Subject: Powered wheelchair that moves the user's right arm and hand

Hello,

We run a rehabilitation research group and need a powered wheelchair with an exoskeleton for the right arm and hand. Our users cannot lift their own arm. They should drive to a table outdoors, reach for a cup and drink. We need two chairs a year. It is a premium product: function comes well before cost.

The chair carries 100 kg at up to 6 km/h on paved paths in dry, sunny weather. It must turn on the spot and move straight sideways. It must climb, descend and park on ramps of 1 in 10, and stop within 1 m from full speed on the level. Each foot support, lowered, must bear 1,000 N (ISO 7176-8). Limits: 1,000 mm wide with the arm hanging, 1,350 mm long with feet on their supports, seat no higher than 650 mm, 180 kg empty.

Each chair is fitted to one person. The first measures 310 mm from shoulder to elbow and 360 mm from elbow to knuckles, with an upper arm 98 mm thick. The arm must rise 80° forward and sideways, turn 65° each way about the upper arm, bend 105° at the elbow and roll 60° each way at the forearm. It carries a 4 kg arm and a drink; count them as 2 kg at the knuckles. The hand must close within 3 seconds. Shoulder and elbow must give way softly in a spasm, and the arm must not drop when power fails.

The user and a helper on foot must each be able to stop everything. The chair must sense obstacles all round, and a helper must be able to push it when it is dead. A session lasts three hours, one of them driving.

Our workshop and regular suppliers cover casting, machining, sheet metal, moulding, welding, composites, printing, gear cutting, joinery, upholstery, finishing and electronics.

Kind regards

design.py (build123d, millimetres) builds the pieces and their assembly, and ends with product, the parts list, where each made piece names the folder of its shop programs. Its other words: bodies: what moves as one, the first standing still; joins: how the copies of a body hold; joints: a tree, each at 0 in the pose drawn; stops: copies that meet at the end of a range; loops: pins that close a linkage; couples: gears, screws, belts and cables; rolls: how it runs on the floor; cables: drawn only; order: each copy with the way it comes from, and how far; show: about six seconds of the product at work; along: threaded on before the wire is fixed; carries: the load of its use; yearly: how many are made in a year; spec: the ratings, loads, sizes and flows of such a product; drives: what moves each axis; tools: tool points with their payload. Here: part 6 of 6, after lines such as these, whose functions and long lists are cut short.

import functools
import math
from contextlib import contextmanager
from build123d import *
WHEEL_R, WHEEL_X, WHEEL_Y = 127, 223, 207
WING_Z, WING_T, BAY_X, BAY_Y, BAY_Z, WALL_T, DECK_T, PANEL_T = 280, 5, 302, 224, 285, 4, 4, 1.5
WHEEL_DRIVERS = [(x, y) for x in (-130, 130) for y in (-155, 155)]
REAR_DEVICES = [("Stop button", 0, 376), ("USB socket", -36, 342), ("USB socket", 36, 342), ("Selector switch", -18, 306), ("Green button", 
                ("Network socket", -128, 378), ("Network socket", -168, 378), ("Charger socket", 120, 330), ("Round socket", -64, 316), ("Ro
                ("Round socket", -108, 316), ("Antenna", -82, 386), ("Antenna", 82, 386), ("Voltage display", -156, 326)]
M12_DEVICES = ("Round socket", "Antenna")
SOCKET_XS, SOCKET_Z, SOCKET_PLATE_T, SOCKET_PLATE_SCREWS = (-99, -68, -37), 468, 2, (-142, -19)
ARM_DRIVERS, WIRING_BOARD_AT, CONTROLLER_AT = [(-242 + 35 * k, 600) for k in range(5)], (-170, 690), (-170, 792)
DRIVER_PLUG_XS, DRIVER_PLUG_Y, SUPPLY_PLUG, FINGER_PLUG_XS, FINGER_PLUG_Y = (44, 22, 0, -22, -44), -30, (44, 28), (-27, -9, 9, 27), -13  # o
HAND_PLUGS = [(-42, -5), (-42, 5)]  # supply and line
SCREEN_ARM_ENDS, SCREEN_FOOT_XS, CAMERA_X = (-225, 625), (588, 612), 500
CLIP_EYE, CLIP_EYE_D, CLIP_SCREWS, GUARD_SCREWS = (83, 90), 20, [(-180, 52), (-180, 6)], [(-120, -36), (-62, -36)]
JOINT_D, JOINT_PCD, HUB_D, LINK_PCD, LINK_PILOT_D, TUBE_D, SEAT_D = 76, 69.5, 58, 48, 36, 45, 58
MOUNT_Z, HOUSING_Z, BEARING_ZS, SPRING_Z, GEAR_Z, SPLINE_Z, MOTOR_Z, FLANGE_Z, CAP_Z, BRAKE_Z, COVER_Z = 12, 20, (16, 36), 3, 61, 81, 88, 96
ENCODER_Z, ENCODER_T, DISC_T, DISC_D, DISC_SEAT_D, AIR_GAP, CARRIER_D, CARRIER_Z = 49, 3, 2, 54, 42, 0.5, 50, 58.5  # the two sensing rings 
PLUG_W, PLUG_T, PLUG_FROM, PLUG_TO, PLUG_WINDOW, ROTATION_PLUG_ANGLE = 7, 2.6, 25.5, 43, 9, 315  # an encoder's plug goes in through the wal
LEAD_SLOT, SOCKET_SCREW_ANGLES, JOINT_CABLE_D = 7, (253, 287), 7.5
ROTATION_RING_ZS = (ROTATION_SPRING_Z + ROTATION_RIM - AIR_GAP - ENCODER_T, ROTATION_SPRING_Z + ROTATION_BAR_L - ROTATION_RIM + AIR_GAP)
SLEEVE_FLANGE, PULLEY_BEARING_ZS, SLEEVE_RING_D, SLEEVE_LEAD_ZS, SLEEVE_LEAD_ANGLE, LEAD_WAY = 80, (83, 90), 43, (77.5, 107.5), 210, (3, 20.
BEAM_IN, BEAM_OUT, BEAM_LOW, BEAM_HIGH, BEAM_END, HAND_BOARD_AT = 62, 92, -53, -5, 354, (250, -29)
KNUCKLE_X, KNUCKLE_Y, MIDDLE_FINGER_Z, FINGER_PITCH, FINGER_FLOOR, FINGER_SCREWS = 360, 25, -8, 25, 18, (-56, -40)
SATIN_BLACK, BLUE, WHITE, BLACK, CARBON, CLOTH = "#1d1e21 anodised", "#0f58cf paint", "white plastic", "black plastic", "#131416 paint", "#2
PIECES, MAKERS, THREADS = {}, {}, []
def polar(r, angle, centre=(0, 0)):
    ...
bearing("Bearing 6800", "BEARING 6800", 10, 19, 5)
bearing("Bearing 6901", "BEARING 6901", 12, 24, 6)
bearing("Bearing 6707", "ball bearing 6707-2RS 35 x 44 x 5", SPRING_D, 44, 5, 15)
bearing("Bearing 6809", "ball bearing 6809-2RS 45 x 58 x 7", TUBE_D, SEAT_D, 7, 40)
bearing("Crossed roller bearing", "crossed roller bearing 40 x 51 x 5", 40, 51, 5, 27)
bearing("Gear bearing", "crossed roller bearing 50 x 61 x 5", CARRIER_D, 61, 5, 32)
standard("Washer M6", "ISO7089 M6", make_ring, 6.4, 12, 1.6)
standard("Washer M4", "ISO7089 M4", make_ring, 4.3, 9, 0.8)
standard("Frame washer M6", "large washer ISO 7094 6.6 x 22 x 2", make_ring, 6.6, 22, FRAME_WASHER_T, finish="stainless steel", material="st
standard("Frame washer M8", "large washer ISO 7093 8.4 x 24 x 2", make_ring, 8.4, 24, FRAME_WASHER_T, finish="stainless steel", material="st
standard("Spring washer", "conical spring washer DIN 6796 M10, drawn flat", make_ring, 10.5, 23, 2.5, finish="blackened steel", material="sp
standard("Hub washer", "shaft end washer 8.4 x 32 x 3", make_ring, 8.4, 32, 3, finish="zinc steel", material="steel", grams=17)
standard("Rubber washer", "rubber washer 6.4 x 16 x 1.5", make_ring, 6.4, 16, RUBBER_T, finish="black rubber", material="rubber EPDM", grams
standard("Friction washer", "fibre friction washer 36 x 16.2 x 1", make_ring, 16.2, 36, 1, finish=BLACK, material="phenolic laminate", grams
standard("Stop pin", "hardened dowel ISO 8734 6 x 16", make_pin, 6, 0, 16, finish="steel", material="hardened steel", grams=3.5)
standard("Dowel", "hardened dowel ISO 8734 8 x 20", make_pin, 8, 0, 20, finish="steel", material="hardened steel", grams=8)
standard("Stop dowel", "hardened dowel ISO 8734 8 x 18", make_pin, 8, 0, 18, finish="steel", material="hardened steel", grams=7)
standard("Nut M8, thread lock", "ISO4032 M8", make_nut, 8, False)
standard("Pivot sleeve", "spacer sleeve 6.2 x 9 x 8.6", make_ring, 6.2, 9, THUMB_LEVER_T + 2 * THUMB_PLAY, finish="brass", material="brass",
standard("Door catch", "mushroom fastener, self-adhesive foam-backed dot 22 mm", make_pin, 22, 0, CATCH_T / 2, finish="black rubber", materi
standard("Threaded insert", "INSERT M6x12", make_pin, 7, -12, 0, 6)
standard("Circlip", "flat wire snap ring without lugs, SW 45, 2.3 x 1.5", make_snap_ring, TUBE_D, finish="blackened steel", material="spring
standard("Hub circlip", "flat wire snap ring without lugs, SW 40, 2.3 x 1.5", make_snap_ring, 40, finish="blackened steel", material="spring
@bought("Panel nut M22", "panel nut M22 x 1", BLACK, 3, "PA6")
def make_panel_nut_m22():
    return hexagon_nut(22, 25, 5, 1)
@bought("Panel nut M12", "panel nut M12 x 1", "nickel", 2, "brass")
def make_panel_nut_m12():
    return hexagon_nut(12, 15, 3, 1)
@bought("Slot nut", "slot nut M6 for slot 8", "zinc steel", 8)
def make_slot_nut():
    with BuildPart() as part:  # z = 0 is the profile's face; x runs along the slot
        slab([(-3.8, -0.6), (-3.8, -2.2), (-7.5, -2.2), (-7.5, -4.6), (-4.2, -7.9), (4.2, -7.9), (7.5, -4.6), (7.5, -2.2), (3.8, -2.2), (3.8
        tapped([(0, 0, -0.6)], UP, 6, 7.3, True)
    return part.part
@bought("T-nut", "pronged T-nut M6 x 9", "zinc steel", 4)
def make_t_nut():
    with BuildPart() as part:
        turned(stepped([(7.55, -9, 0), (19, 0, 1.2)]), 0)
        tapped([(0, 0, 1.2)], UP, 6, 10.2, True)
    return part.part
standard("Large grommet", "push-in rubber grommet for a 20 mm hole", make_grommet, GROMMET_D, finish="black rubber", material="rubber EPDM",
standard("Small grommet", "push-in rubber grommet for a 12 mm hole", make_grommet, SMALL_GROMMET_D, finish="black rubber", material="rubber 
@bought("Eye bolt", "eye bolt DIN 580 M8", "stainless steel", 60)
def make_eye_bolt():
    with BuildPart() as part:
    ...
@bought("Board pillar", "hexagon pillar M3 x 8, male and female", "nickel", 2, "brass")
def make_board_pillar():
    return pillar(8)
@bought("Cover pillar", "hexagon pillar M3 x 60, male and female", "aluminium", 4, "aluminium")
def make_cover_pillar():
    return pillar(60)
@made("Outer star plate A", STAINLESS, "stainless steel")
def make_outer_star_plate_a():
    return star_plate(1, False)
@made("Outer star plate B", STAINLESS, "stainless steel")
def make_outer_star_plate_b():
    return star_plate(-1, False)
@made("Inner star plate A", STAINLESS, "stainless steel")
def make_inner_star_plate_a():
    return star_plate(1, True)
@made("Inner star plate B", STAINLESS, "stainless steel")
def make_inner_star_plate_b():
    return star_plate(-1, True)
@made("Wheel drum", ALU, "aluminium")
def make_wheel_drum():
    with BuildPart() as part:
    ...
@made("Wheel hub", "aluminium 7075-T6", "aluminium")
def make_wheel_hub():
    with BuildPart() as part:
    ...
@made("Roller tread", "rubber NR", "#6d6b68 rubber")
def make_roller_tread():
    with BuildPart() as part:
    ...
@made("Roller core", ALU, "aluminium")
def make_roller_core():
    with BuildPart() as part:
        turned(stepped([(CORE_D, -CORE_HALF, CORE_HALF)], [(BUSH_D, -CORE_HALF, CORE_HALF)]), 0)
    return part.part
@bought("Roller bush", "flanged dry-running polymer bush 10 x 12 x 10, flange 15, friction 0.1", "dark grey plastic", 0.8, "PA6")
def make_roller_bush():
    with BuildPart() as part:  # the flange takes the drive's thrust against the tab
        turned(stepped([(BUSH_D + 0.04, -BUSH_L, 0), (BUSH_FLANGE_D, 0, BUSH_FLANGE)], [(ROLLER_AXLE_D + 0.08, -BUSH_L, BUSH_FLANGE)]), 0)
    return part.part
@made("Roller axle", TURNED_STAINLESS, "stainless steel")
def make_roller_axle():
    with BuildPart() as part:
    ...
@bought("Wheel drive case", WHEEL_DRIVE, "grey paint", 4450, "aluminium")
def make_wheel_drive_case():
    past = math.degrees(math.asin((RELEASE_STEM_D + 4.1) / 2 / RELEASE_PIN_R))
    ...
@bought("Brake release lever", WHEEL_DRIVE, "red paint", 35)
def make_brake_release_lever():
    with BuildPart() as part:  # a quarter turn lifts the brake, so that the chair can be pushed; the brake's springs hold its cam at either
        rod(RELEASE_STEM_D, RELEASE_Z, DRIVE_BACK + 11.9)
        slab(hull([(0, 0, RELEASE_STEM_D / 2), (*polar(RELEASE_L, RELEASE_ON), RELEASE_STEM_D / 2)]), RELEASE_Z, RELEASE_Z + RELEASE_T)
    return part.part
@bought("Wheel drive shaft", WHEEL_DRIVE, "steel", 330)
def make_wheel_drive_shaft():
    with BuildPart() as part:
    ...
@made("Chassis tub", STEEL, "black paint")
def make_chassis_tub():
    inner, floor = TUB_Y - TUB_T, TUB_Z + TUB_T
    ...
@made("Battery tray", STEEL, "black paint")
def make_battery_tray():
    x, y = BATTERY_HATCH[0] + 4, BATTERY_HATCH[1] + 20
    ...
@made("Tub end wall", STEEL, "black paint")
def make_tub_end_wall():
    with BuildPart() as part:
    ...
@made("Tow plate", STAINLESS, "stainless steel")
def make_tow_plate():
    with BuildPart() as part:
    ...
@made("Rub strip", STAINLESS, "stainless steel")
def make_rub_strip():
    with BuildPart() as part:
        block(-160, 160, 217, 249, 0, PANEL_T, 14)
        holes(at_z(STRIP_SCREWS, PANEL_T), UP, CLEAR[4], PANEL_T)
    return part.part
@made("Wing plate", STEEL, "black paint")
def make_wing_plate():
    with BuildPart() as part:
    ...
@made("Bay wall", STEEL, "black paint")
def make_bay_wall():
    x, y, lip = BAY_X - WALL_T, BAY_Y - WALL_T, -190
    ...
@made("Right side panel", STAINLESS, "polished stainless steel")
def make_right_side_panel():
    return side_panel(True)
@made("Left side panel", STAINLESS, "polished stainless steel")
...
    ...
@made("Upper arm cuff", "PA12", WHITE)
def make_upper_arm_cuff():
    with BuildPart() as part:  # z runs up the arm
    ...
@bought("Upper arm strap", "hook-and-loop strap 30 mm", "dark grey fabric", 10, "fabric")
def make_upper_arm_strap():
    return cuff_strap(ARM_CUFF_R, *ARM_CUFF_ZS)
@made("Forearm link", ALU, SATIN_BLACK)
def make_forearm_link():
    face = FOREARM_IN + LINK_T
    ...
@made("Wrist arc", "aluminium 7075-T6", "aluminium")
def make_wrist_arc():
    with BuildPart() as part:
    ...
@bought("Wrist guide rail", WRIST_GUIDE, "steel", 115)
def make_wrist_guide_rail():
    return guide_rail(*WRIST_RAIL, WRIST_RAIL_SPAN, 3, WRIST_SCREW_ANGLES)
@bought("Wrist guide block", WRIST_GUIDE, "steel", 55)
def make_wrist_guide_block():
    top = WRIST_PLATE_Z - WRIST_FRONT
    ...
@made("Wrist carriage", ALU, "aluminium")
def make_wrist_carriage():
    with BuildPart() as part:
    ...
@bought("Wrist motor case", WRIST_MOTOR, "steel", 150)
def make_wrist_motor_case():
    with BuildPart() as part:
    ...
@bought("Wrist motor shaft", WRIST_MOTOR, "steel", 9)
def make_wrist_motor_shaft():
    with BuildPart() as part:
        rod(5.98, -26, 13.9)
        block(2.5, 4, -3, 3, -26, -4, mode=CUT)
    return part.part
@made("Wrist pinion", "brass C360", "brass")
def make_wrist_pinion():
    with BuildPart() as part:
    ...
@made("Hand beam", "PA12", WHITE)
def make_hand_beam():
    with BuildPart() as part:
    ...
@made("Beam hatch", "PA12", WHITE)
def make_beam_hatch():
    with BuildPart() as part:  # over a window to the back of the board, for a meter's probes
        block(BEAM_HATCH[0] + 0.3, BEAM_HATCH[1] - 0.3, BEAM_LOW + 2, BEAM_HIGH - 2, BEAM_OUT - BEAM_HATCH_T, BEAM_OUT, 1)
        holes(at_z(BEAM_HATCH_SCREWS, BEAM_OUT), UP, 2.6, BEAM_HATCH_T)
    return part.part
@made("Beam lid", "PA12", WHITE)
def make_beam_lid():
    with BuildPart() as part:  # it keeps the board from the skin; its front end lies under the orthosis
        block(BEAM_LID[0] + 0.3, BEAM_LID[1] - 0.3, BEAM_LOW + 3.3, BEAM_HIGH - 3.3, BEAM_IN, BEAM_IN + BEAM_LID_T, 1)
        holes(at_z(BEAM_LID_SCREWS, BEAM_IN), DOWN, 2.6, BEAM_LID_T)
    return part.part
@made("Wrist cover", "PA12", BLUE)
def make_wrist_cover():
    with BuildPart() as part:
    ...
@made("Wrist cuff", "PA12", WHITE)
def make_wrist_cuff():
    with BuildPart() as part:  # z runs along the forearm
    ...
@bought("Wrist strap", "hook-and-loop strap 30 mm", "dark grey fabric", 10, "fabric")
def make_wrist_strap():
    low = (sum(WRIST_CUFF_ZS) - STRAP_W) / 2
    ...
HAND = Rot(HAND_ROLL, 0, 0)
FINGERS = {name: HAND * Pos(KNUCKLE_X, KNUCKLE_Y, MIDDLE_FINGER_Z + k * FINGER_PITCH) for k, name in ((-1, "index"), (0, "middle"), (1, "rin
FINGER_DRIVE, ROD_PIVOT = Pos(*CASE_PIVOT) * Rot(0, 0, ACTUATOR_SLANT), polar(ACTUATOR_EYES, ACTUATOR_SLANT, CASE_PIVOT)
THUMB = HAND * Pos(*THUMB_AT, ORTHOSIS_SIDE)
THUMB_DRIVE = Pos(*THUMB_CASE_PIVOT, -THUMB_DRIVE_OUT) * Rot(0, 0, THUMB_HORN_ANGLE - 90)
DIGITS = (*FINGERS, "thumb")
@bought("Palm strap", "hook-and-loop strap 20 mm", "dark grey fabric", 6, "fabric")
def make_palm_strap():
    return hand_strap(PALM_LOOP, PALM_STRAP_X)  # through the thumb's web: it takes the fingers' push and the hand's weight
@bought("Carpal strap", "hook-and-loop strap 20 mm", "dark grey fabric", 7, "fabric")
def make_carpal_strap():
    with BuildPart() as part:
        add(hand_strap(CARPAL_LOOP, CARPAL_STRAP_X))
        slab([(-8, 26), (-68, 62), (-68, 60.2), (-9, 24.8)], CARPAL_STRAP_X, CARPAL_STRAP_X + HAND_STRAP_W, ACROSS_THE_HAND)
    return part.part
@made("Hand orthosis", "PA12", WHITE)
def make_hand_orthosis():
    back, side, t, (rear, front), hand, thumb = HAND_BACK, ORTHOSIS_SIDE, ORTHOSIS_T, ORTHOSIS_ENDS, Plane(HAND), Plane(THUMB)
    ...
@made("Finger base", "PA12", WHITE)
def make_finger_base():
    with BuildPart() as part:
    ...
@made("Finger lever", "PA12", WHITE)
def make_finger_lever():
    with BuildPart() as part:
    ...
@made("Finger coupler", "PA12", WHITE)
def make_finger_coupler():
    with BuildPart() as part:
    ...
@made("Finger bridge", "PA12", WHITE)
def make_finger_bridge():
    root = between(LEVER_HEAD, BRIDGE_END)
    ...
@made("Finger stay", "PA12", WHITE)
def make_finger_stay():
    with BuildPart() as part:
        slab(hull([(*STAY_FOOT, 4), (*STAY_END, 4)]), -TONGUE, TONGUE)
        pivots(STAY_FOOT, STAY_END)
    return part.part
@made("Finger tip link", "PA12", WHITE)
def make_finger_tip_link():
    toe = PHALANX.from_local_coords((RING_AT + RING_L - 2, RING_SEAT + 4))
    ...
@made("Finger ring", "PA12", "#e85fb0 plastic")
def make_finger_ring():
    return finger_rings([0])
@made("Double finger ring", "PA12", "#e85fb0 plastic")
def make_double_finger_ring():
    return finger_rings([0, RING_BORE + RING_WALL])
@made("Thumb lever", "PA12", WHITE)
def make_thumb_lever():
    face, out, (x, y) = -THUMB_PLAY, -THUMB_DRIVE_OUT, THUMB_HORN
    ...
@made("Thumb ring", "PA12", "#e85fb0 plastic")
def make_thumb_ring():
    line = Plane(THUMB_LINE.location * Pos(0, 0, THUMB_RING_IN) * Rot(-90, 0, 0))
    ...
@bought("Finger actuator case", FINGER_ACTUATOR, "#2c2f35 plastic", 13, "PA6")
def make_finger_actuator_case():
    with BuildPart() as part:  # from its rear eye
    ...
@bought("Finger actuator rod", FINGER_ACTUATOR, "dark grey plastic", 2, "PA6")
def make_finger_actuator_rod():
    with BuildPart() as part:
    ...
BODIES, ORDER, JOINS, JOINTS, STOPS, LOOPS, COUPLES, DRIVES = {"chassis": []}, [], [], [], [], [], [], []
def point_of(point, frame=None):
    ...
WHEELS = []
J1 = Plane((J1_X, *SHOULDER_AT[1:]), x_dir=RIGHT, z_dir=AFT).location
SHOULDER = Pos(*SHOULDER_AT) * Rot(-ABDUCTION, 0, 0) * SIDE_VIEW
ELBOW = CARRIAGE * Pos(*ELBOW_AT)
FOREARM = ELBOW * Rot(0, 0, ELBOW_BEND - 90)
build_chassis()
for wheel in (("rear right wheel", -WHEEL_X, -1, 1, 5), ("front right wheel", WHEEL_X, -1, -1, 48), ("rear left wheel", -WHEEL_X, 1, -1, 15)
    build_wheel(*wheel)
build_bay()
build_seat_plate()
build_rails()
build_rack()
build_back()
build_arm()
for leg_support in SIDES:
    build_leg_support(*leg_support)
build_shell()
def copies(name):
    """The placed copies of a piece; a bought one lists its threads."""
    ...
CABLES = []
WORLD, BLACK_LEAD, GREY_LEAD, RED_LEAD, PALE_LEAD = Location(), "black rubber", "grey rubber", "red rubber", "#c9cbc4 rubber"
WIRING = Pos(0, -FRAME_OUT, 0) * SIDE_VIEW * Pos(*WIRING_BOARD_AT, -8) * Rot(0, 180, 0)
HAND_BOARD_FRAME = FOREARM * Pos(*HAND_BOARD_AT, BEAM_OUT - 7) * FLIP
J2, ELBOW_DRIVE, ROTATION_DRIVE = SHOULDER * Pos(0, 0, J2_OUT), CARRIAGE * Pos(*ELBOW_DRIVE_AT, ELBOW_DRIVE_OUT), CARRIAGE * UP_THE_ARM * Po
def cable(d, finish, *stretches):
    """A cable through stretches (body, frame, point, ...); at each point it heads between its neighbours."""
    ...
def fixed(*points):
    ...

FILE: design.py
def lay_base_cables():
    cable(9, RED_LEAD, fixed((-125, -30, 342), (-135, -33, 368), (-170, -43, 378), (-203, -52, 366), (-212, -55, 343)))  # battery to contactor
    cable(9, BLACK_LEAD, fixed((-125, 30, 342), (-108, 8, 358), (-86, -24, 354), (-60, -70, 351), (-36, -106, 353), (-16, -129, 342), (-10, -136, 320)))  # battery to the minus bar
    cable(5, RED_LEAD, fixed((-198, -38, 343), (-186, -52, 360), (-150, -92, 362), (-90, -122, 364), (-40, -160, 356), (-16, -164, 342), (-13, -164, 320)))  # the feed ahead of the contactor
    cable(9, RED_LEAD, fixed((-201, -75, 343), (-190, -88, 370), (-150, -108, 381), (-70, -125, 378), (-28, -140, 355), (-22, -143, 320)))  # contactor to fuse block
    cable(5, RED_LEAD, fixed((0, -160, 320), (0, -156, 350), (-4, -120, 372), (-40, -60, 364), (-150, 8, 362), (-195, 22, 348), (-205, 26, 323)))  # converter, two cores
    for x, y in WHEEL_DRIVERS:
        i, j = math.copysign(1, x), math.copysign(1, y)
        way = [(28 * i, -158, 320), (36 * i, -158, 346), (70 * i, -158, 360), (112 * i, -156, 352)] if y < 0 else [(8 * i, -137, 320), (9 * i, -131, 354), (20 * i, -95, 383), (70 * i, 60, 383), (116 * i, 135, 374), (x, y, 345)]
        cable(6, BLACK_LEAD, fixed(*way, (x, y, 319)))
        cable(6, BLACK_LEAD, fixed(*[(i * a, j * b, z) for a, b, z in ((170, 140, 319), (167, 130, 345), (161, 100, 348), (158, 85, 315), (158, 85, 275), (172, 85, 205), (172, 84, 160),
                                                                     (175, 82, 134), (193, 88, 123), (208, 106, 129), (210, 132, WHEEL_R + 4))]))
    cable(5, BLACK_LEAD, fixed((230, -95, 306), (230, -170, 306), (230, -228, 306), (243, -268, 306), (300, -327, 298), (420, -330, 297), (520, -336, 298), (553, -354, 292), (573, -346, 270),
                               (593, -332, 266)))
    cable(5, BLACK_LEAD, fixed((230, 95, 325), (215, 122, 352), (100, 180, 365), (-190, 180, 350), (-228, 185, 314), (-230, 226, 306), (-240, 270, 305), (-300, 298, 308), (-340, 300, 310)))
    cable(4, BLACK_LEAD, fixed((-267.5, 0, 376), (-250, -6, 375), (-234, -36, 362), (-228, -45, 343)))  # stop button
    cable(5, BLACK_LEAD, fixed((-267.5, 5, 380), (-245, 20, 383), (-190, 88, 384), (-125, 114, 368), (-97, 115.5, 376), (-90, 115.5, 398), (-90, 115.5, 436), (-84, 132, 458), (-70, 168, 462),
                               (-68, 189, SOCKET_Z - 5)))  # the stop line, six cores from button to button
    cable(3, GREY_LEAD, fixed((-273.5, 18, 306), (-243, 22, 306)))  # selector switch
    cable(3, GREY_LEAD, fixed((-273.5, -18, 306), (-255, -22, 306), (-238, -34, 306)))  # start button
    cable(3, GREY_LEAD, fixed((-273.5, 156, 326), (-245, 145, 320), (-230, 100, 310)))  # voltage display
    cable(5, RED_LEAD, fixed((-273.5, -120, 330), (-245, -125, 338), (-205, -148, 364), (-110, -146, 370), (-60, -148, 335), (-35, -150, 308)))  # charger socket
    cable(2, RED_LEAD, fixed((-227, -210, 327), (-235, -165, 335), (-252, -90, 356), (-254, 10, 358), (-238, 50, 346), (-228, 58, 323)))  # fan
    cable(5, GREY_LEAD, fixed((-200, 80, 323), (-188, 78, 356), (-150, 62, 374), (-100, 45, 376), (150, 12, 376), (215, 2, 372), (230, 0, 345)))
    for k, (name, y, z) in enumerate(device for device in REAR_DEVICES if device[0] in ("USB socket", "Network socket", "Antenna")):
        start, lane = -BAY_X - PANEL_T + (12 if name in M12_DEVICES else 30), -0.45 * y
        cable(3.5, GREY_LEAD, fixed((start, -y, z), (start + 18, -y, (z + 391) / 2), (-205, lane, 390), (-180, lane, 391), (160, lane, 391), (185, lane, 391), (240 + 6 * k, lane, 375), (245 + 6 * k, lane, 345)))
    for name, y, z in REAR_DEVICES:
        if name == "Round socket":
            cable(3, RED_LEAD, fixed((-BAY_X - PANEL_T + 14, -y, z), (-268, -y, z - 1), (-243, -y - 10, 310)))
    for start, *way, end in (((215, -90), (195, -118, 362), (110, -148, 348), (95, -150)), ((90, -168), (70, -168, 340), (-70, -168, 340), (-90, -168)),
                             ((-100, -140), (-100, -118, 352), (-100, 118, 352), (-100, 140)), ((-90, 168), (-70, 168, 340), (70, 168, 340), (90, 168))):  # CAN, from driver to driver
        cable(3, GREY_LEAD, fixed((*start, 345 if abs(start[1]) < 95 else 319), *way, (*end, 319)))
    cable(4, GREY_LEAD, fixed((8, 146, 305), (16, 142, 330), (60, 118, 352), (150, 84, 356), (198, 74, 368), (220, 69, 361), (227, 68, 345)))  # tilt sensor
    cable(5, "yellow rubber", fixed((230, 40, 345), (210, 48, 374), (100, 70, 368), (-55, 100, 366), (-90, 110, 398), (-90, 110, 440), (-100, 108, 505), (-122, 102, 546), (-155, 90, 566), (-178, 60, 640),
                                    (-170, 45, 755), (-157, 45, 787)))


def lay_chair_cables():
    cable(10, RED_LEAD, fixed((-130, 90, 480), (-100, 82, 486), (-50, 88, 484), (20, 140, 472), (59, 166, 468)))  # battery to the shunt
    cable(10, RED_LEAD, fixed((141, 170, 460), (170, 170, 464), (203, 170, 460)))  # shunt to main switch
    cable(10, RED_LEAD, fixed((230, 145, 460), (220, 100, 455), (130, -60, 450), (84, -122, 458), (76, -150, 460)))  # main switch to fuse box
    cable(5, RED_LEAD, fixed((66, -150, 474), (72, -80, 470), (95, 80, 462), (100, 155, 460)))  # the charge socket's fuse to the shunt
    cable(7, RED_LEAD, fixed((52, -160, 460), (10, -150, 456), (-60, -122, 462), (-100, -104, 492), (-120, -125, 600), (-125, -134, 690)))  # drives
    cable(4, RED_LEAD, fixed((52, -166, 448), (10, -158, 446), (-70, -130, 452), (-106, -118, 492), (-104, -108, 600), (-96, -104, 700), (-96, -106, 790), (-98, -118, 820), (-98, -120, 835)))  # arm converter
    cable(5, GREY_LEAD, fixed((170, 245, 640), (150, 245, 636), (118, 250, 600), (60, 256, 520), (5, 258, 480), (-26, 250, 469), (-37, 228, SOCKET_Z)))  # pendant
    cable(4, BLACK_LEAD, fixed((-68, 189, SOCKET_Z), (-72, 150, 470), (-112, 0, 485), (-105, -150, 570), (-120, -170, 680.5)))  # stop button
    cable(3, GREY_LEAD, fixed((-99, 195, SOCKET_Z), (-105, 150, 474), (-119, 0, 500), (-112, -155, 560), (-140, -170, 680.5)))  # reset button
    cable(5, RED_LEAD, fixed((-99, -195, SOCKET_Z), (-96, -172, 476), (-62, -158, 486), (10, -166, 487), (52, -176, 482)))  # charge socket
    cable(5, RED_LEAD, fixed((60, -150, 440), (52, -110, 438), (25, -56, 438), (-5, -45, 438)))  # computer converter
    cable(4, BLACK_LEAD, fixed((-95, -45, 440), (-112, -44, 446), (-120, -38, 475), (-118, -28, 535), (-110, -20, 561)))  # 19 V to the main computer
    cable(6, RED_LEAD, fixed((-68, -195, SOCKET_Z), (-58, -174, 472), (10, -178, 478), (52, -188, 478)))  # power socket
    cable(3, GREY_LEAD, fixed((-37, -195, SOCKET_Z), (-46, -160, 484), (-130, -120, 500)))  # the battery's signal socket
    cable(3, GREY_LEAD, fixed((-37, 195, SOCKET_Z), (-45, 150, 480), (-100, 0, 492), (-98, -150, 575), (-105, -170, 680.5)))  # pendant socket
    cable(3, GREY_LEAD, fixed((-222, -199, 765), (-232, -184, 752), (-246, -186, 690), (-250, -192, 635), (ARM_DRIVERS[0][0] - 8, -205, 612)))  # CAN, and on from driver to driver
    cable(6, GREY_LEAD, fixed((ARM_DRIVERS[3][0], -205, 578), (-152, -191, 574), (-235, -191, 576), (-256, -192, 605), (-257, -190, 740), (-246, -184, 778), (-224, -199, 788)))  # the encoders' loom
    for (x0, z), (x1, _) in zip(ARM_DRIVERS, ARM_DRIVERS[1:]):
        cable(3, GREY_LEAD, fixed((x0 + 9, -205, z + 4), ((x0 + x1) / 2, -194, z + 4), (x1 - 9, -205, z + 4)))
    cable(3, GREY_LEAD, fixed((-140, -170, 779.5), (-140, -164, 798), (-140, -142, 796), (-140, -136, 770)))
    cable(4, RED_LEAD, fixed((-108, -125, 770), (-108, -132, 835)))  # 6 V to the contactor's second pole
    cable(6, RED_LEAD, fixed((-122, -128, 770), (-135, -126, 805), (-190, -135, 800), (-214, -172, 740)), ("chassis", WIRING, (*SUPPLY_PLUG, 10)))
    cable(4, GREY_LEAD, fixed((-118, -175, 835), (-122, -181, 812), (-130, -199, 800)))
    cable(4, GREY_LEAD, fixed((-170, -199, 765), (-170, -188, 745)), ("chassis", WIRING, (0, SUPPLY_PLUG[1], 10)))
    cable(4, WHITE, fixed((-210, -199, 815), (-208, -160, 822), (-170, -112, 822), (-115, -100, 815)))
    cable(3, BLACK_LEAD, fixed((-141, -130, 880), (-165, -100, 880), (-160, -20, 875), (-155, 15, 872)))
    for plug, (x, z) in zip(DRIVER_PLUG_XS, ARM_DRIVERS):
        cable(4, RED_LEAD, ("chassis", WIRING, (plug, DRIVER_PLUG_Y, 10)), fixed(((x + WIRING_BOARD_AT[0] - plug) / 2, -191, z + 42), (x, -205, z + 20)))
    for k, end in enumerate((("chassis", SCREEN, (160, 30, -11), (140, 50, -11)), fixed((CAMERA_X + 2, SCREEN_ARM_Y + 18, 972), (CAMERA_X + 7, SCREEN_ARM_Y + 7, 1000)))):
        loop = [(450, 222, 956), (510, 220, 912), (590, 222, 868), (650, 205, 910)] if k == 0 else [(470, 256, 963)]
        cable(4, BLACK_LEAD, fixed((-110, 190, 890 + 15 * k), (-115 - 8 * k, 205, 935), (-112 - 8 * k, 220, 975), (-85, 236 + 8 * k, 972), (-40, 236 + 8 * k, 962), (0, 236 + 8 * k, 961), (360, 236 + 8 * k, 961), (400, 235 + 10 * k, 961), *loop), end)


def lay_joint_leads(body, frame, encoders=True):
    """Inside a joint's cover, from its socket to the motor, the brake and the encoders."""
    cable(3.5, BLACK_LEAD, (body, frame, (-1, -40, 110), (-1, -37.5, 115.5), (-1, -31, 118), (-1, -20, 117.5)))
    cable(2, RED_LEAD, (body, frame, (4, -35, 110), (4, -34, 119), (3, -31, 126), (0, -23, 128)))
    if encoders:
        cable(2.5, GREY_LEAD, (body, frame, (-3, -42, FLANGE_Z), (-4, -42, 80), (-2, -41.5, 66), (0, 1.5 - PLUG_TO, ENCODER_Z + 2 * ENCODER_T - 0.2)))
        cable(2.5, GREY_LEAD, (body, frame, (-6, -42, FLANGE_Z), (-9, -41.5, 80), (-14, -40, 61), (-11, -41, 53), (-PLUG_W / 2, 1.5 - PLUG_TO, ENCODER_Z + ENCODER_T / 2)))


def lay_arm_cables():
    cable(JOINT_CABLE_D, BLACK_LEAD, fixed((ARM_DRIVERS[0][0], -205, 590), (-244, -178, 615), (-250, -170, 800), (-240, -185, 950)), ("chassis", J1, (0, -75, 105), (0, -46, 104)))
    lay_joint_leads("chassis", J1)
    lay_joint_leads("shoulder", J2)
    lay_joint_leads("carriage", ELBOW_DRIVE, False)
    ends = [[("shoulder", J2, (-110, 76, 17), (-84, 72, 24), (-66, 48, 26), (-58, 0, 26), (-50, -42, 30), (-32, -47, 42), (-12, -46, 60), (2, -43.5, 80), (2.5, -42.5, FLANGE_Z))],
            [("carriage", ROTATION_DRIVE, (-5, -70, -248), (0, -42, -224), (0, -24, -208))],
            [("carriage", ELBOW_DRIVE, (-14, -84, 100), (-2, -64, 103), (0, -46, 104))],
            [("carriage", ELBOW, (-85, 20, 85), (-75, -55, 85)), ("forearm", FOREARM, (0, -72, 90), (55, -42, 98)), ("hand", FOREARM, (90, -18, 98), (122, 0, 99), (152, 22, 98), (182, 33, 94), (197, 33, 81))]]
    for k, ((x, _), end) in enumerate(zip(ARM_DRIVERS[1:], ends)):
        out, side, eye = 95 - 8 * k, 8 * k - 4, polar(5.6, 180 - 90 * k, CLIP_EYE)
        rising = fixed((x, -205, 590), (x - 12, -180, 600), (-235 - side, -160 + side, 655), (-335, -110 + side, 750), (-245 + side, -160, 865), (-185 + side, -200, 955), (-146 + side, -256, 1008), (-142 + side, -276, 1075),
                       (-146 + side, -284 + side, 1135))
        clip = ("shoulder", SHOULDER, (-222, *eye), (-208, *eye), (-164, *eye), (-152, *eye))
        loop = [("shoulder", SHOULDER, (-141, 60, out), (-141, 20, out), (-141, -36, out), (-134, -54, out), (-116, -57, out + 2), (-75, -58, out + 2), (-66, -82, out + 2)),
                ("upper arm", WORLD, (12, -318 + side, 982), (-8, -318 + side, 927), (-18, -322 + side, 867), (1, -330 + side, 825), (44, -345 + side, 815))] if k else []
        cable(JOINT_CABLE_D if k < 3 else 4.5, BLACK_LEAD if k else WHITE, rising, clip, *loop, *end)
    for k, z in enumerate(ROTATION_RING_ZS):
        way = ((24, -209 - 3.5 * k), (39 + 5 * k, -202), (42 + 5 * k, z - 14 - 8 * k), (PLUG_TO - 1.5, z))
        cable(3, GREY_LEAD, ("carriage", ROTATION_DRIVE, *[(*polar(reach, ROTATION_PLUG_ANGLE), height) for reach, height in way]))
    # The elbow's two sensing rings are both fast to the carriage: one in the plate, one on the sleeve, whose flat lead joins the round one at the sleeve's rim.
    for k, end in enumerate((((-30, -66, 74), (-6, -60, 66.5), (0, -50, 66.5), (0, -PLUG_TO, 66.5)), ((-40, -60, 88), (-34, -44, 80), (-36, -27, 77.5), (*polar(JOINT_D / 2, SLEEVE_LEAD_ANGLE), 77.5)))):
        cable(3, PALE_LEAD, ("carriage", ELBOW_DRIVE, (4 - 8 * k, -46, 99), (4 - 12 * k, -60, 97)), ("carriage", ELBOW, (-72 - 5 * k, 40, 118), (-80 - 6 * k, -20, 108), (-64, -58 - 6 * k, 95), *end))
    cable(0.5, "#f0a020 plastic", ("carriage", ELBOW * Rot(0, 0, SLEEVE_LEAD_ANGLE), *[(r, 0, z) for r, z in ((JOINT_D / 2, 77.5), (25, 78), (21, 78.6), (19.5, 80.5), (19.5, 104), (20.5, 107), (23, 107.7), (24.5, 110))]))
    for k, start in enumerate((fixed((-100, -148, 770), (-101, -152, 786), (-103, -172, 794), (-102, -194, 782)), fixed((-100, -100, 800), (-96, -150, 802), (-94, -192, 778)))):  # the hand's supply and its RS-485 line; a loop behind the door pays out as the arm reaches
        drop = 5 * k
        cable(4, PALE_LEAD, start, fixed((-100, -208, 748 - drop), (-100, -230, 744 - drop), (-112, -246 - drop, 722), (-172, -248 - drop, 640), (-160, -250 - drop, 520), (-112, -254 - drop, 535),
                                      (-98, -260, 660 - 2 * drop), (-60, -264, 686 - 2 * drop), (4, -290, 670 - 2 * drop), (106, -320, 663 - 2 * drop)),
              ("forearm", WORLD, (200, -350, 676 - drop), (290, -385, 690 - drop)), ("hand", FOREARM, (203.5 + drop, -76, 71), (203.9 + 0.84 * drop, -56, 71), (203.9 + 0.84 * drop, -45, 71)), ("hand", HAND_BOARD_FRAME, (*HAND_PLUGS[1 - k], 8)))
    for name, plug in zip(DIGITS, FINGER_PLUG_XS[::-1]):
        x = HAND_BOARD_AT[0] + plug
        if name == "thumb":
            lead = ("thumb actuator", FOREARM * THUMB * THUMB_DRIVE, (12, 16, 0), (11, 28, 2), (2, 34, 14)), ("hand", FOREARM * HAND, (236, 72, -20), (232, 58, 24))
        else:
            lead = ((f"{name} actuator", FOREARM * FINGERS[name] * FINGER_DRIVE, (30, 16, 0), (26, 34, 0), (4, 36, 0)),
                    ("hand", FOREARM * FINGERS[name], (-50, 112, 0), (-76, 84, 6)), ("hand", FOREARM * HAND, (x + 2, 72, 30)))
        cable(1.5, "#f0a020 plastic", *lead, ("hand", FOREARM, (x + 1, 14, 66), (x, -6, 67)), ("hand", HAND_BOARD_FRAME, (plug, FINGER_PLUG_Y, 8)))


lay_base_cables()
lay_chair_cables()
lay_arm_cables()


if __name__ == "__main__":
    assembly = Compound(children=[
        *copies("Bearing 6800 inner ring"),  # Bearing 6800 inner ring
        *copies("Bearing 6800 outer ring"),  # Bearing 6800 outer ring
        *copies("Bearing 6901 inner ring"),  # Bearing 6901 inner ring
        *copies("Bearing 6901 outer ring"),  # Bearing 6901 outer ring
        *copies("Bearing 6707 inner ring"),  # Bearing 6707 inner ring
        *copies("Bearing 6707 outer ring"),  # Bearing 6707 outer ring
        *copies("Bearing 6809 inner ring"),  # Bearing 6809 inner ring
        *copies("Bearing 6809 outer ring"),  # Bearing 6809 outer ring
        *copies("Crossed roller bearing inner ring"),  # Crossed roller bearing inner ring
        *copies("Crossed roller bearing outer ring"),  # Crossed roller bearing outer ring
        *copies("Gear bearing inner ring"),  # Gear bearing inner ring
        *copies("Gear bearing outer ring"),  # Gear bearing outer ring
        *copies("Washer M6"),  # Washer M6
        *copies("Washer M4"),  # Washer M4
        *copies("Frame washer M6"),  # Frame washer M6
        *copies("Frame washer M8"),  # Frame washer M8
        *copies("Spring washer"),  # Spring washer
        *copies("Hub washer"),  # Hub washer
        *copies("Rubber washer"),  # Rubber washer
        *copies("Friction washer"),  # Friction washer
        *copies("Stop pin"),  # Stop pin
        *copies("Dowel"),  # Dowel
        *copies("Stop dowel"),  # Stop dowel
        *copies("Nut M8, thread lock"),  # Nut M8, thread lock
        *copies("Pivot sleeve"),  # Pivot sleeve
        *copies("Door catch"),  # Door catch
        *copies("Threaded insert"),  # Threaded insert
        *copies("Circlip"),  # Circlip
        *copies("Hub circlip"),  # Hub circlip
        *copies("Panel nut M22"),  # Panel nut M22
        *copies("Panel nut M12"),  # Panel nut M12
        *copies("Slot nut"),  # Slot nut
        *copies("T-nut"),  # T-nut
        *copies("Large grommet"),  # Large grommet
        *copies("Small grommet"),  # Small grommet
        *copies("Eye bolt"),  # Eye bolt
        *copies("Board pillar"),  # Board pillar
        *copies("Cover pillar"),  # Cover pillar
        *copies("Outer star plate A"),  # Outer star plate A
        *copies("Outer star plate B"),  # Outer star plate B
        *copies("Inner star plate A"),  # Inner star plate A
        *copies("Inner star plate B"),  # Inner star plate B
        *copies("Wheel drum"),  # Wheel drum
        *copies("Wheel hub"),  # Wheel hub
        *copies("Roller tread"),  # Roller tread
        *copies("Roller core"),  # Roller core
        *copies("Roller bush"),  # Roller bush
        *copies("Roller axle"),  # Roller axle
        *copies("Wheel drive case"),  # Wheel drive case
        *copies("Brake release lever"),  # Brake release lever
        *copies("Wheel drive shaft"),  # Wheel drive shaft
        *copies("Chassis tub"),  # Chassis tub
        *copies("Battery tray"),  # Battery tray
        *copies("Tub end wall"),  # Tub end wall
        *copies("Tow plate"),  # Tow plate
        *copies("Rub strip"),  # Rub strip
        *copies("Wing plate"),  # Wing plate
        *copies("Bay wall"),  # Bay wall
        *copies("Right side panel"),  # Right side panel
        *copies("Left side panel"),  # Left side panel
        *copies("Rear panel"),  # Rear panel
        *copies("Front panel"),  # Front panel
        *copies("Deck"),  # Deck
        *copies("Deck post"),  # Deck post
        *copies("Seat spacer"),  # Seat spacer
        *copies("Rear drive cheek"),  # Rear drive cheek
        *copies("Front drive cheek"),  # Front drive cheek
        *copies("Axle beam"),  # Axle beam
        *copies("Axle bush"),  # Axle bush
        *copies("Axle lug"),  # Axle lug
        *copies("Axle pin"),  # Axle pin
        *copies("Front scanner arm"),  # Front scanner arm
        *copies("Rear scanner arm"),  # Rear scanner arm
        *copies("Scanner spacer"),  # Scanner spacer
        *copies("Scanner hood"),  # Scanner hood
        *copies("Laser scanner"),  # Laser scanner
        *copies("Wheel driver"),  # Wheel driver
        *copies("Navigation computer"),  # Navigation computer
        *copies("Base converter"),  # Base converter
        *copies("Base contactor"),  # Base contactor
        *copies("Base fuse block"),  # Base fuse block
        *copies("Tilt sensor"),  # Tilt sensor
        *copies("Base battery"),  # Base battery
        *copies("Fan"),  # Fan
        *copies("Fan guard"),  # Fan guard
        *copies("Stop button"),  # Stop button
        *copies("Green button"),  # Green button
        *copies("Selector switch"),  # Selector switch
        *copies("USB socket"),  # USB socket
        *copies("Network socket"),  # Network socket
        *copies("Charger socket"),  # Charger socket
        *copies("Round socket"),  # Round socket
        *copies("Antenna"),  # Antenna
        *copies("Voltage display"),  # Voltage display
        *copies("Charge socket"),  # Charge socket
        *copies("Power socket"),  # Power socket
        *copies("Signal socket"),  # Signal socket
        *copies("Seat rail"),  # Seat rail
        *copies("Cross rail"),  # Cross rail
        *copies("Seat leg"),  # Seat leg
        *copies("Upright"),  # Upright
        *copies("Rear post"),  # Rear post
        *copies("Side rail"),  # Side rail
        *copies("Handle block"),  # Handle block
        *copies("Push handle"),  # Push handle
        *copies("Shoulder beam"),  # Shoulder beam
        *copies("Head post"),  # Head post
        *copies("Seat plate"),  # Seat plate
        *copies("Arm battery"),  # Arm battery
        *copies("Battery strap"),  # Battery strap
        *copies("Battery pad"),  # Battery pad
        *copies("Battery stop"),  # Battery stop
        *copies("Socket plate"),  # Socket plate
        *copies("Stop panel"),  # Stop panel
        *copies("Fuse box"),  # Fuse box
        *copies("Computer converter"),  # Computer converter
        *copies("Main switch"),  # Main switch
        *copies("Charge display"),  # Charge display
        *copies("Armrest plate"),  # Armrest plate
        *copies("Armrest socket"),  # Armrest socket
        *copies("Pendant cradle"),  # Pendant cradle
        *copies("Stop pendant"),  # Stop pendant
        *copies("Controller plate"),  # Controller plate
        *copies("Left gusset"),  # Left gusset
        *copies("Computer rack"),  # Computer rack
        *copies("Main computer"),  # Main computer
        *copies("Router"),  # Router
        *copies("Mounting rail"),  # Mounting rail
        *copies("Safety relay"),  # Safety relay
        *copies("Arm contactor"),  # Arm contactor
        *copies("Arm converter"),  # Arm converter
        *copies("Arm driver"),  # Arm driver
        *copies("Arm controller"),  # Arm controller
        *copies("Wiring board"),  # Wiring board
        *copies("Hand driver board"),  # Hand driver board
        *copies("Seat board"),  # Seat board
        *copies("Seat foam"),  # Seat foam
        *copies("Seat cover"),  # Seat cover
        *copies("Lap belt"),  # Lap belt
        *copies("Back board"),  # Back board
        *copies("Back foam"),  # Back foam
        *copies("Back cover"),  # Back cover
        *copies("Head board"),  # Head board
        *copies("Head foam"),  # Head foam
        *copies("Head cover"),  # Head cover
        *copies("Head rest plate"),  # Head rest plate
        *copies("Screen arm"),  # Screen arm
        *copies("Tube plug"),  # Tube plug
        *copies("Screen bracket"),  # Screen bracket
        *copies("Screen"),  # Screen
        *copies("Face camera"),  # Face camera
        *copies("Right hanger block"),  # Right hanger block
        *copies("Left hanger block"),  # Left hanger block
        *copies("Right hanger"),  # Right hanger
        *copies("Left hanger"),  # Left hanger
        *copies("Right knee pad"),  # Right knee pad
        *copies("Left knee pad"),  # Left knee pad
        *copies("Knee block"),  # Knee block
        *copies("Knee axle"),  # Knee axle
        *copies("Knee sleeve"),  # Knee sleeve
        *copies("Knee cap"),  # Knee cap
        *copies("Leg tube"),  # Leg tube
        *copies("Shin tube"),  # Shin tube
        *copies("Right calf rest"),  # Right calf rest
        *copies("Left calf rest"),  # Left calf rest
        *copies("Foot knuckle"),  # Foot knuckle
        *copies("Foot plate"),  # Foot plate
        *copies("Right shell door"),  # Right shell door
        *copies("Left shell door"),  # Left shell door
        *copies("Right door trim"),  # Right door trim
        *copies("Left door trim"),  # Left door trim
        *copies("Shell hood"),  # Shell hood
        *copies("Door spacer"),  # Door spacer
        *copies("Right lock keeper"),  # Right lock keeper
        *copies("Left lock keeper"),  # Left lock keeper
        *copies("Door lock"),  # Door lock
        *copies("Right door rest"),  # Right door rest
        *copies("Left door rest"),  # Left door rest
        *copies("Right hood tab"),  # Right hood tab
        *copies("Left hood tab"),  # Left hood tab
        *copies("Hood bracket"),  # Hood bracket
        *copies("Shoulder torsion bar"),  # Shoulder torsion bar
        *copies("Elbow torsion bar"),  # Elbow torsion bar
        *copies("Joint housing"),  # Joint housing
        *copies("Output hub"),  # Output hub
        *copies("Gear carrier"),  # Gear carrier
        *copies("Inner spacer"),  # Inner spacer
        *copies("Outer spacer"),  # Outer spacer
        *copies("Encoder ring"),  # Encoder ring
        *copies("Encoder plug"),  # Encoder plug
        *copies("Encoder ring 43"),  # Encoder ring 43
        *copies("Encoder disc 45"),  # Encoder disc 45
        *copies("Encoder disc 42"),  # Encoder disc 42
        *copies("Encoder disc 35"),  # Encoder disc 35
        *copies("Flexspline"),  # Flexspline
        *copies("Circular spline"),  # Circular spline
        *copies("Wave generator"),  # Wave generator
        *copies("Motor housing"),  # Motor housing
        *copies("Motor stator"),  # Motor stator
        *copies("Motor rotor"),  # Motor rotor
        *copies("Rotor shaft"),  # Rotor shaft
        *copies("Motor cap"),  # Motor cap
        *copies("Joint socket"),  # Joint socket
        *copies("Brake body"),  # Brake body
        *copies("Brake hub"),  # Brake hub
        *copies("Shoulder mount"),  # Shoulder mount
        *copies("Mount spacer"),  # Mount spacer
        *copies("Abduction cover"),  # Abduction cover
        *copies("Shoulder bracket"),  # Shoulder bracket
        *copies("Cable clip"),  # Cable clip
        *copies("Flexion plate"),  # Flexion plate
        *copies("Cable guard"),  # Cable guard
        *copies("Flexion cover"),  # Flexion cover
        *copies("Upper arm link"),  # Upper arm link
        *copies("Rotation arc"),  # Rotation arc
        *copies("Rotation guide rail"),  # Rotation guide rail
        *copies("Rotation guide block"),  # Rotation guide block
        *copies("Carriage shelf"),  # Carriage shelf
        *copies("Rotation housing"),  # Rotation housing
        *copies("Encoder spacer"),  # Encoder spacer
        *copies("Rotation torsion bar"),  # Rotation torsion bar
        *copies("Pinion shaft"),  # Pinion shaft
        *copies("Rotation pinion"),  # Rotation pinion
        *copies("Spring adapter"),  # Spring adapter
        *copies("Rotation actuator case"),  # Rotation actuator case
        *copies("Rotation actuator shaft"),  # Rotation actuator shaft
        *copies("Pinion guard"),  # Pinion guard
        *copies("Upper arm box"),  # Upper arm box
        *copies("Elbow plate"),  # Elbow plate
        *copies("Drive foot"),  # Drive foot
        *copies("Elbow drive housing"),  # Elbow drive housing
        *copies("Drive pulley"),  # Drive pulley
        *copies("Rope tensioner"),  # Rope tensioner
        *copies("Elbow rope"),  # Elbow rope
        *copies("Elbow sleeve"),  # Elbow sleeve
        *copies("Elbow hub"),  # Elbow hub
        *copies("Elbow pulley"),  # Elbow pulley
        *copies("Pulley cap"),  # Pulley cap
        *copies("Elbow cover"),  # Elbow cover
        *copies("Rope guard"),  # Rope guard
        *copies("Upper arm cuff"),  # Upper arm cuff
        *copies("Upper arm strap"),  # Upper arm strap
        *copies("Forearm link"),  # Forearm link
        *copies("Wrist arc"),  # Wrist arc
        *copies("Wrist guide rail"),  # Wrist guide rail
        *copies("Wrist guide block"),  # Wrist guide block
        *copies("Wrist carriage"),  # Wrist carriage
        *copies("Wrist motor case"),  # Wrist motor case
        *copies("Wrist motor shaft"),  # Wrist motor shaft
        *copies("Wrist pinion"),  # Wrist pinion
        *copies("Hand beam"),  # Hand beam
        *copies("Beam hatch"),  # Beam hatch
        *copies("Beam lid"),  # Beam lid
        *copies("Wrist cover"),  # Wrist cover
        *copies("Wrist cuff"),  # Wrist cuff
        *copies("Wrist strap"),  # Wrist strap
        *copies("Palm strap"),  # Palm strap
        *copies("Carpal strap"),  # Carpal strap
        *copies("Hand orthosis"),  # Hand orthosis
        *copies("Finger base"),  # Finger base
        *copies("Finger lever"),  # Finger lever
        *copies("Finger coupler"),  # Finger coupler
        *copies("Finger bridge"),  # Finger bridge
        *copies("Finger stay"),  # Finger stay
        *copies("Finger tip link"),  # Finger tip link
        *copies("Finger ring"),  # Finger ring
        *copies("Double finger ring"),  # Double finger ring
        *copies("Thumb lever"),  # Thumb lever
        *copies("Thumb ring"),  # Thumb ring
        *copies("Finger actuator case"),  # Finger actuator case
        *copies("Finger actuator rod"),  # Finger actuator rod
        *copies("Button screw M6x12, nylon patch"),  # Button screw M6x12, nylon patch
        *copies("Button screw M6x10, thread lock"),  # Button screw M6x10, thread lock
        *copies("Button screw M8x20, thread lock"),  # Button screw M8x20, thread lock
        *copies("Lock nut M12"),  # Lock nut M12
        *copies("Button screw M6x12, thread lock"),  # Button screw M6x12, thread lock
        *copies("Button screw M4x6, thread lock"),  # Button screw M4x6, thread lock
        *copies("Cap screw M8x20, thread lock"),  # Cap screw M8x20, thread lock
        *copies("Button screw M5x12, thread lock"),  # Button screw M5x12, thread lock
        *copies("Button screw M5x10, thread lock"),  # Button screw M5x10, thread lock
        *copies("Button screw M6x16, thread lock"),  # Button screw M6x16, thread lock
        *copies("Button screw M3x18"),  # Button screw M3x18
        *copies("Button screw M4x8"),  # Button screw M4x8
        *copies("Lock nut M4"),  # Lock nut M4
        *copies("Button screw M3x14"),  # Button screw M3x14
        *copies("Button screw M6x22"),  # Button screw M6x22
        *copies("Lock nut M6"),  # Lock nut M6
        *copies("Button screw M6x65"),  # Button screw M6x65
        *copies("Button screw M6x8, thread lock"),  # Button screw M6x8, thread lock
        *copies("Button screw M8x40"),  # Button screw M8x40
        *copies("Button screw M4x6, nylon patch"),  # Button screw M4x6, nylon patch
        *copies("Button screw M5x8, thread lock"),  # Button screw M5x8, thread lock
        *copies("Tapping screw 4.8x45"),  # Tapping screw 4.8x45
        *copies("Button screw M8x50, thread lock"),  # Button screw M8x50, thread lock
        *copies("Button screw M5x10, nylon patch"),  # Button screw M5x10, nylon patch
        *copies("Button screw M4x12"),  # Button screw M4x12
        *copies("Button screw M6x45, thread lock"),  # Button screw M6x45, thread lock
        *copies("Button screw M6x40, thread lock"),  # Button screw M6x40, thread lock
        *copies("Button screw M3x5, thread lock"),  # Button screw M3x5, thread lock
        *copies("Button screw M3x6"),  # Button screw M3x6
        *copies("Button screw M6x14, thread lock"),  # Button screw M6x14, thread lock
        *copies("Lock nut M5"),  # Lock nut M5
        *copies("Button screw M5x12"),  # Button screw M5x12
        *copies("Button screw M4x10"),  # Button screw M4x10
        *copies("Tapping screw 4.2x19"),  # Tapping screw 4.2x19
        *copies("Cap screw M5x12, thread lock"),  # Cap screw M5x12, thread lock
        *copies("Cap screw M4x16, thread lock"),  # Cap screw M4x16, thread lock
        *copies("Cap screw M3x12, thread lock"),  # Cap screw M3x12, thread lock
        *copies("Cap screw M3x16, thread lock"),  # Cap screw M3x16, thread lock
        *copies("Button screw M3x8, thread lock"),  # Button screw M3x8, thread lock
        *copies("Cap screw M3x40, thread lock"),  # Cap screw M3x40, thread lock
        *copies("Cap screw M4x14, thread lock"),  # Cap screw M4x14, thread lock
        *copies("Tapping screw 4.8x19"),  # Tapping screw 4.8x19
        *copies("Button screw M6x20, thread lock"),  # Button screw M6x20, thread lock
        *copies("Button screw M3x10"),  # Button screw M3x10
        *copies("Button screw M6x18, thread lock"),  # Button screw M6x18, thread lock
        *copies("Cap screw M5x20, thread lock"),  # Cap screw M5x20, thread lock
        *copies("Cap screw M5x10, thread lock"),  # Cap screw M5x10, thread lock
        *copies("Button screw M3x20"),  # Button screw M3x20
        *copies("Cap screw M5x16, thread lock"),  # Cap screw M5x16, thread lock
        *copies("Cap screw M6x16, thread lock"),  # Cap screw M6x16, thread lock
        *copies("Cap screw M4x25, thread lock"),  # Cap screw M4x25, thread lock
        *copies("Button screw M3x30"),  # Button screw M3x30
        *copies("Button screw M4x14, nylon patch"),  # Button screw M4x14, nylon patch
        *copies("Countersunk screw M4x16, thread lock"),  # Countersunk screw M4x16, thread lock
        *copies("Cap screw M5x30, thread lock"),  # Cap screw M5x30, thread lock
        *copies("Cap screw M3x14, thread lock"),  # Cap screw M3x14, thread lock
        *copies("Button screw M3x10, thread lock"),  # Button screw M3x10, thread lock
        *copies("Set screw M3x4, thread lock"),  # Set screw M3x4, thread lock
        *copies("Countersunk screw M3x10, thread lock"),  # Countersunk screw M3x10, thread lock
        *copies("Tapping screw 2.2x6.5"),  # Tapping screw 2.2x6.5
        *copies("Button screw M3x18, black"),  # Button screw M3x18, black
        *copies("Lock nut M3"),  # Lock nut M3
        *copies("Tapping screw 2.9x13"),  # Tapping screw 2.9x13
        *copies("Tapping screw 4.2x38"),  # Tapping screw 4.2x38
        *copies("Button screw M4x12, thread lock"),  # Button screw M4x12, thread lock
        *copies("Button screw M8x45, thread lock"),  # Button screw M8x45, thread lock
        *copies("Cap screw M8x30, thread lock"),  # Cap screw M8x30, thread lock
        *copies("Button screw M5x40"),  # Button screw M5x40
        *copies("Button screw M5x35"),  # Button screw M5x35
        *copies("Button screw M8x70"),  # Button screw M8x70
        *copies("Lock nut M8"),  # Lock nut M8
        *copies("Tapping screw 4.2x32"),  # Tapping screw 4.2x32
        *copies("Button screw M10x25, nylon patch"),  # Button screw M10x25, nylon patch
        *copies("Tapping screw 5.5x45"),  # Tapping screw 5.5x45
        *copies("Button screw M6x16"),  # Button screw M6x16
    ])

product = {
    "name": "Wheelchair with upper-body exoskeleton", "yearly": 2,
    "pieces": PIECES, "bodies": BODIES, "joins": JOINS, "joints": JOINTS, "stops": STOPS, "loops": LOOPS, "couples": COUPLES, "drives": DRIVES, "order": ORDER,
    "rolls": {"along": [1, 0, 0], "wheels": WHEELS},
    "tools": [{"on": "Hand orthosis-1", "at": point_of((KNUCKLE_X, 0, 0), FOREARM), "payload_kg": 2}],  # the sitter's arm of 4 kg and a drink, as one load at the knuckles
    "carries": [{"on": ["Seat board-1"], "newtons": 1000}],
    "spec": {"grams": 150000, "volts": 48},  # the mass is an estimate: the base's, and what stands on it
    # Base rail: battery 48 V -> 60 A fuse and contactor -> fuse block; plus and minus are 16 mm2 each, and the minus goes straight to the block's bar, where all returns meet.
    #   Fuse block, 15 A a two-core lead -> four wheel drivers, 15 A each (30 A peak in the phases: 45 N m takes 24) -> hub drives with their brakes and encoders.
    #   The charger socket (15 A fuse) and the base converter (5 A) hang on the block's second feed, ahead of the contactor.
    #   With a sitter, the controller keeps to 6 km/h and 0.1 g, and to 3 km/h and 0.03 g where the tilt sensor reads over 3 degrees; no driver brakes with more than the brakes' 30 N m.
    # Base converter: 24 V 2 A -> both scanners; 12 V 6 A -> navigation computer, tilt sensor and fan. The navigation computer reaches drivers and tilt sensor by CAN and the router by Ethernet.
    # Arm rail, in two-core leads: battery 25.9 V -> the charge display's shunt, which all current passes -> main switch -> fuse box (10 mm2). Only the charge socket (15 A fuse) lies ahead of the switch.
    #   Fuse box, 20 A -> contactor -> wiring board, five fuses of 10 A -> five arm drivers, 8 A each in the phases and 4 A from the battery
    #   -> one screened hybrid cable a joint, to its socket: 3 phases of 0.75 mm2, 2 brake, 5 Hall and 6 encoder cores (both encoders on one line), 7.5 mm; the wrist's has 8 cores, 4.5 mm.
    #   The encoder cores go on from the drivers' plugs to the controller in one loom, and take the wiring board's 5 V there.
    # Arm converter, 5 A fuse: 12 V 3 A -> controller, router and screen; 6 V 3 A -> the contactor's second pole -> hand driver board -> four finger actuators with their potentiometers.
    # Computer converter, 10 A fuse: 19 V 8 A -> the main computer and its own battery, which feed the face camera; USB joins it to the controller, RS-485 to the hand driver board.
    # Stop circuit: side button, pendant and rear button lie in series, joined by the stop line. Two contacts of each drop the safety relay and with it the arm contactor,
    #   the third drops the base contactor: any one of them stops wheels, arm and hand, and all brakes close.
    "cables": CABLES,
    "show": [{"move": {"roll": 400}, "seconds": 1.5},
             {"move": {"shoulder flexion": 35, "shoulder abduction": 15, "elbow": -45, "forearm rotation": -30, **dict.fromkeys(DIGITS, -9)}, "seconds": 1.5},
             {"move": dict.fromkeys(DIGITS, 7), "seconds": 0.8},
             {"move": {"shoulder flexion": 30, "shoulder abduction": 30, "shoulder rotation": 55, "elbow": 40, "forearm rotation": 45}, "seconds": 1.8},
             {"move": {"shoulder flexion": 0, "shoulder abduction": 0, "shoulder rotation": 0, "elbow": 0, "forearm rotation": 0, **dict.fromkeys(DIGITS, 0)}, "seconds": 1.5}],
}
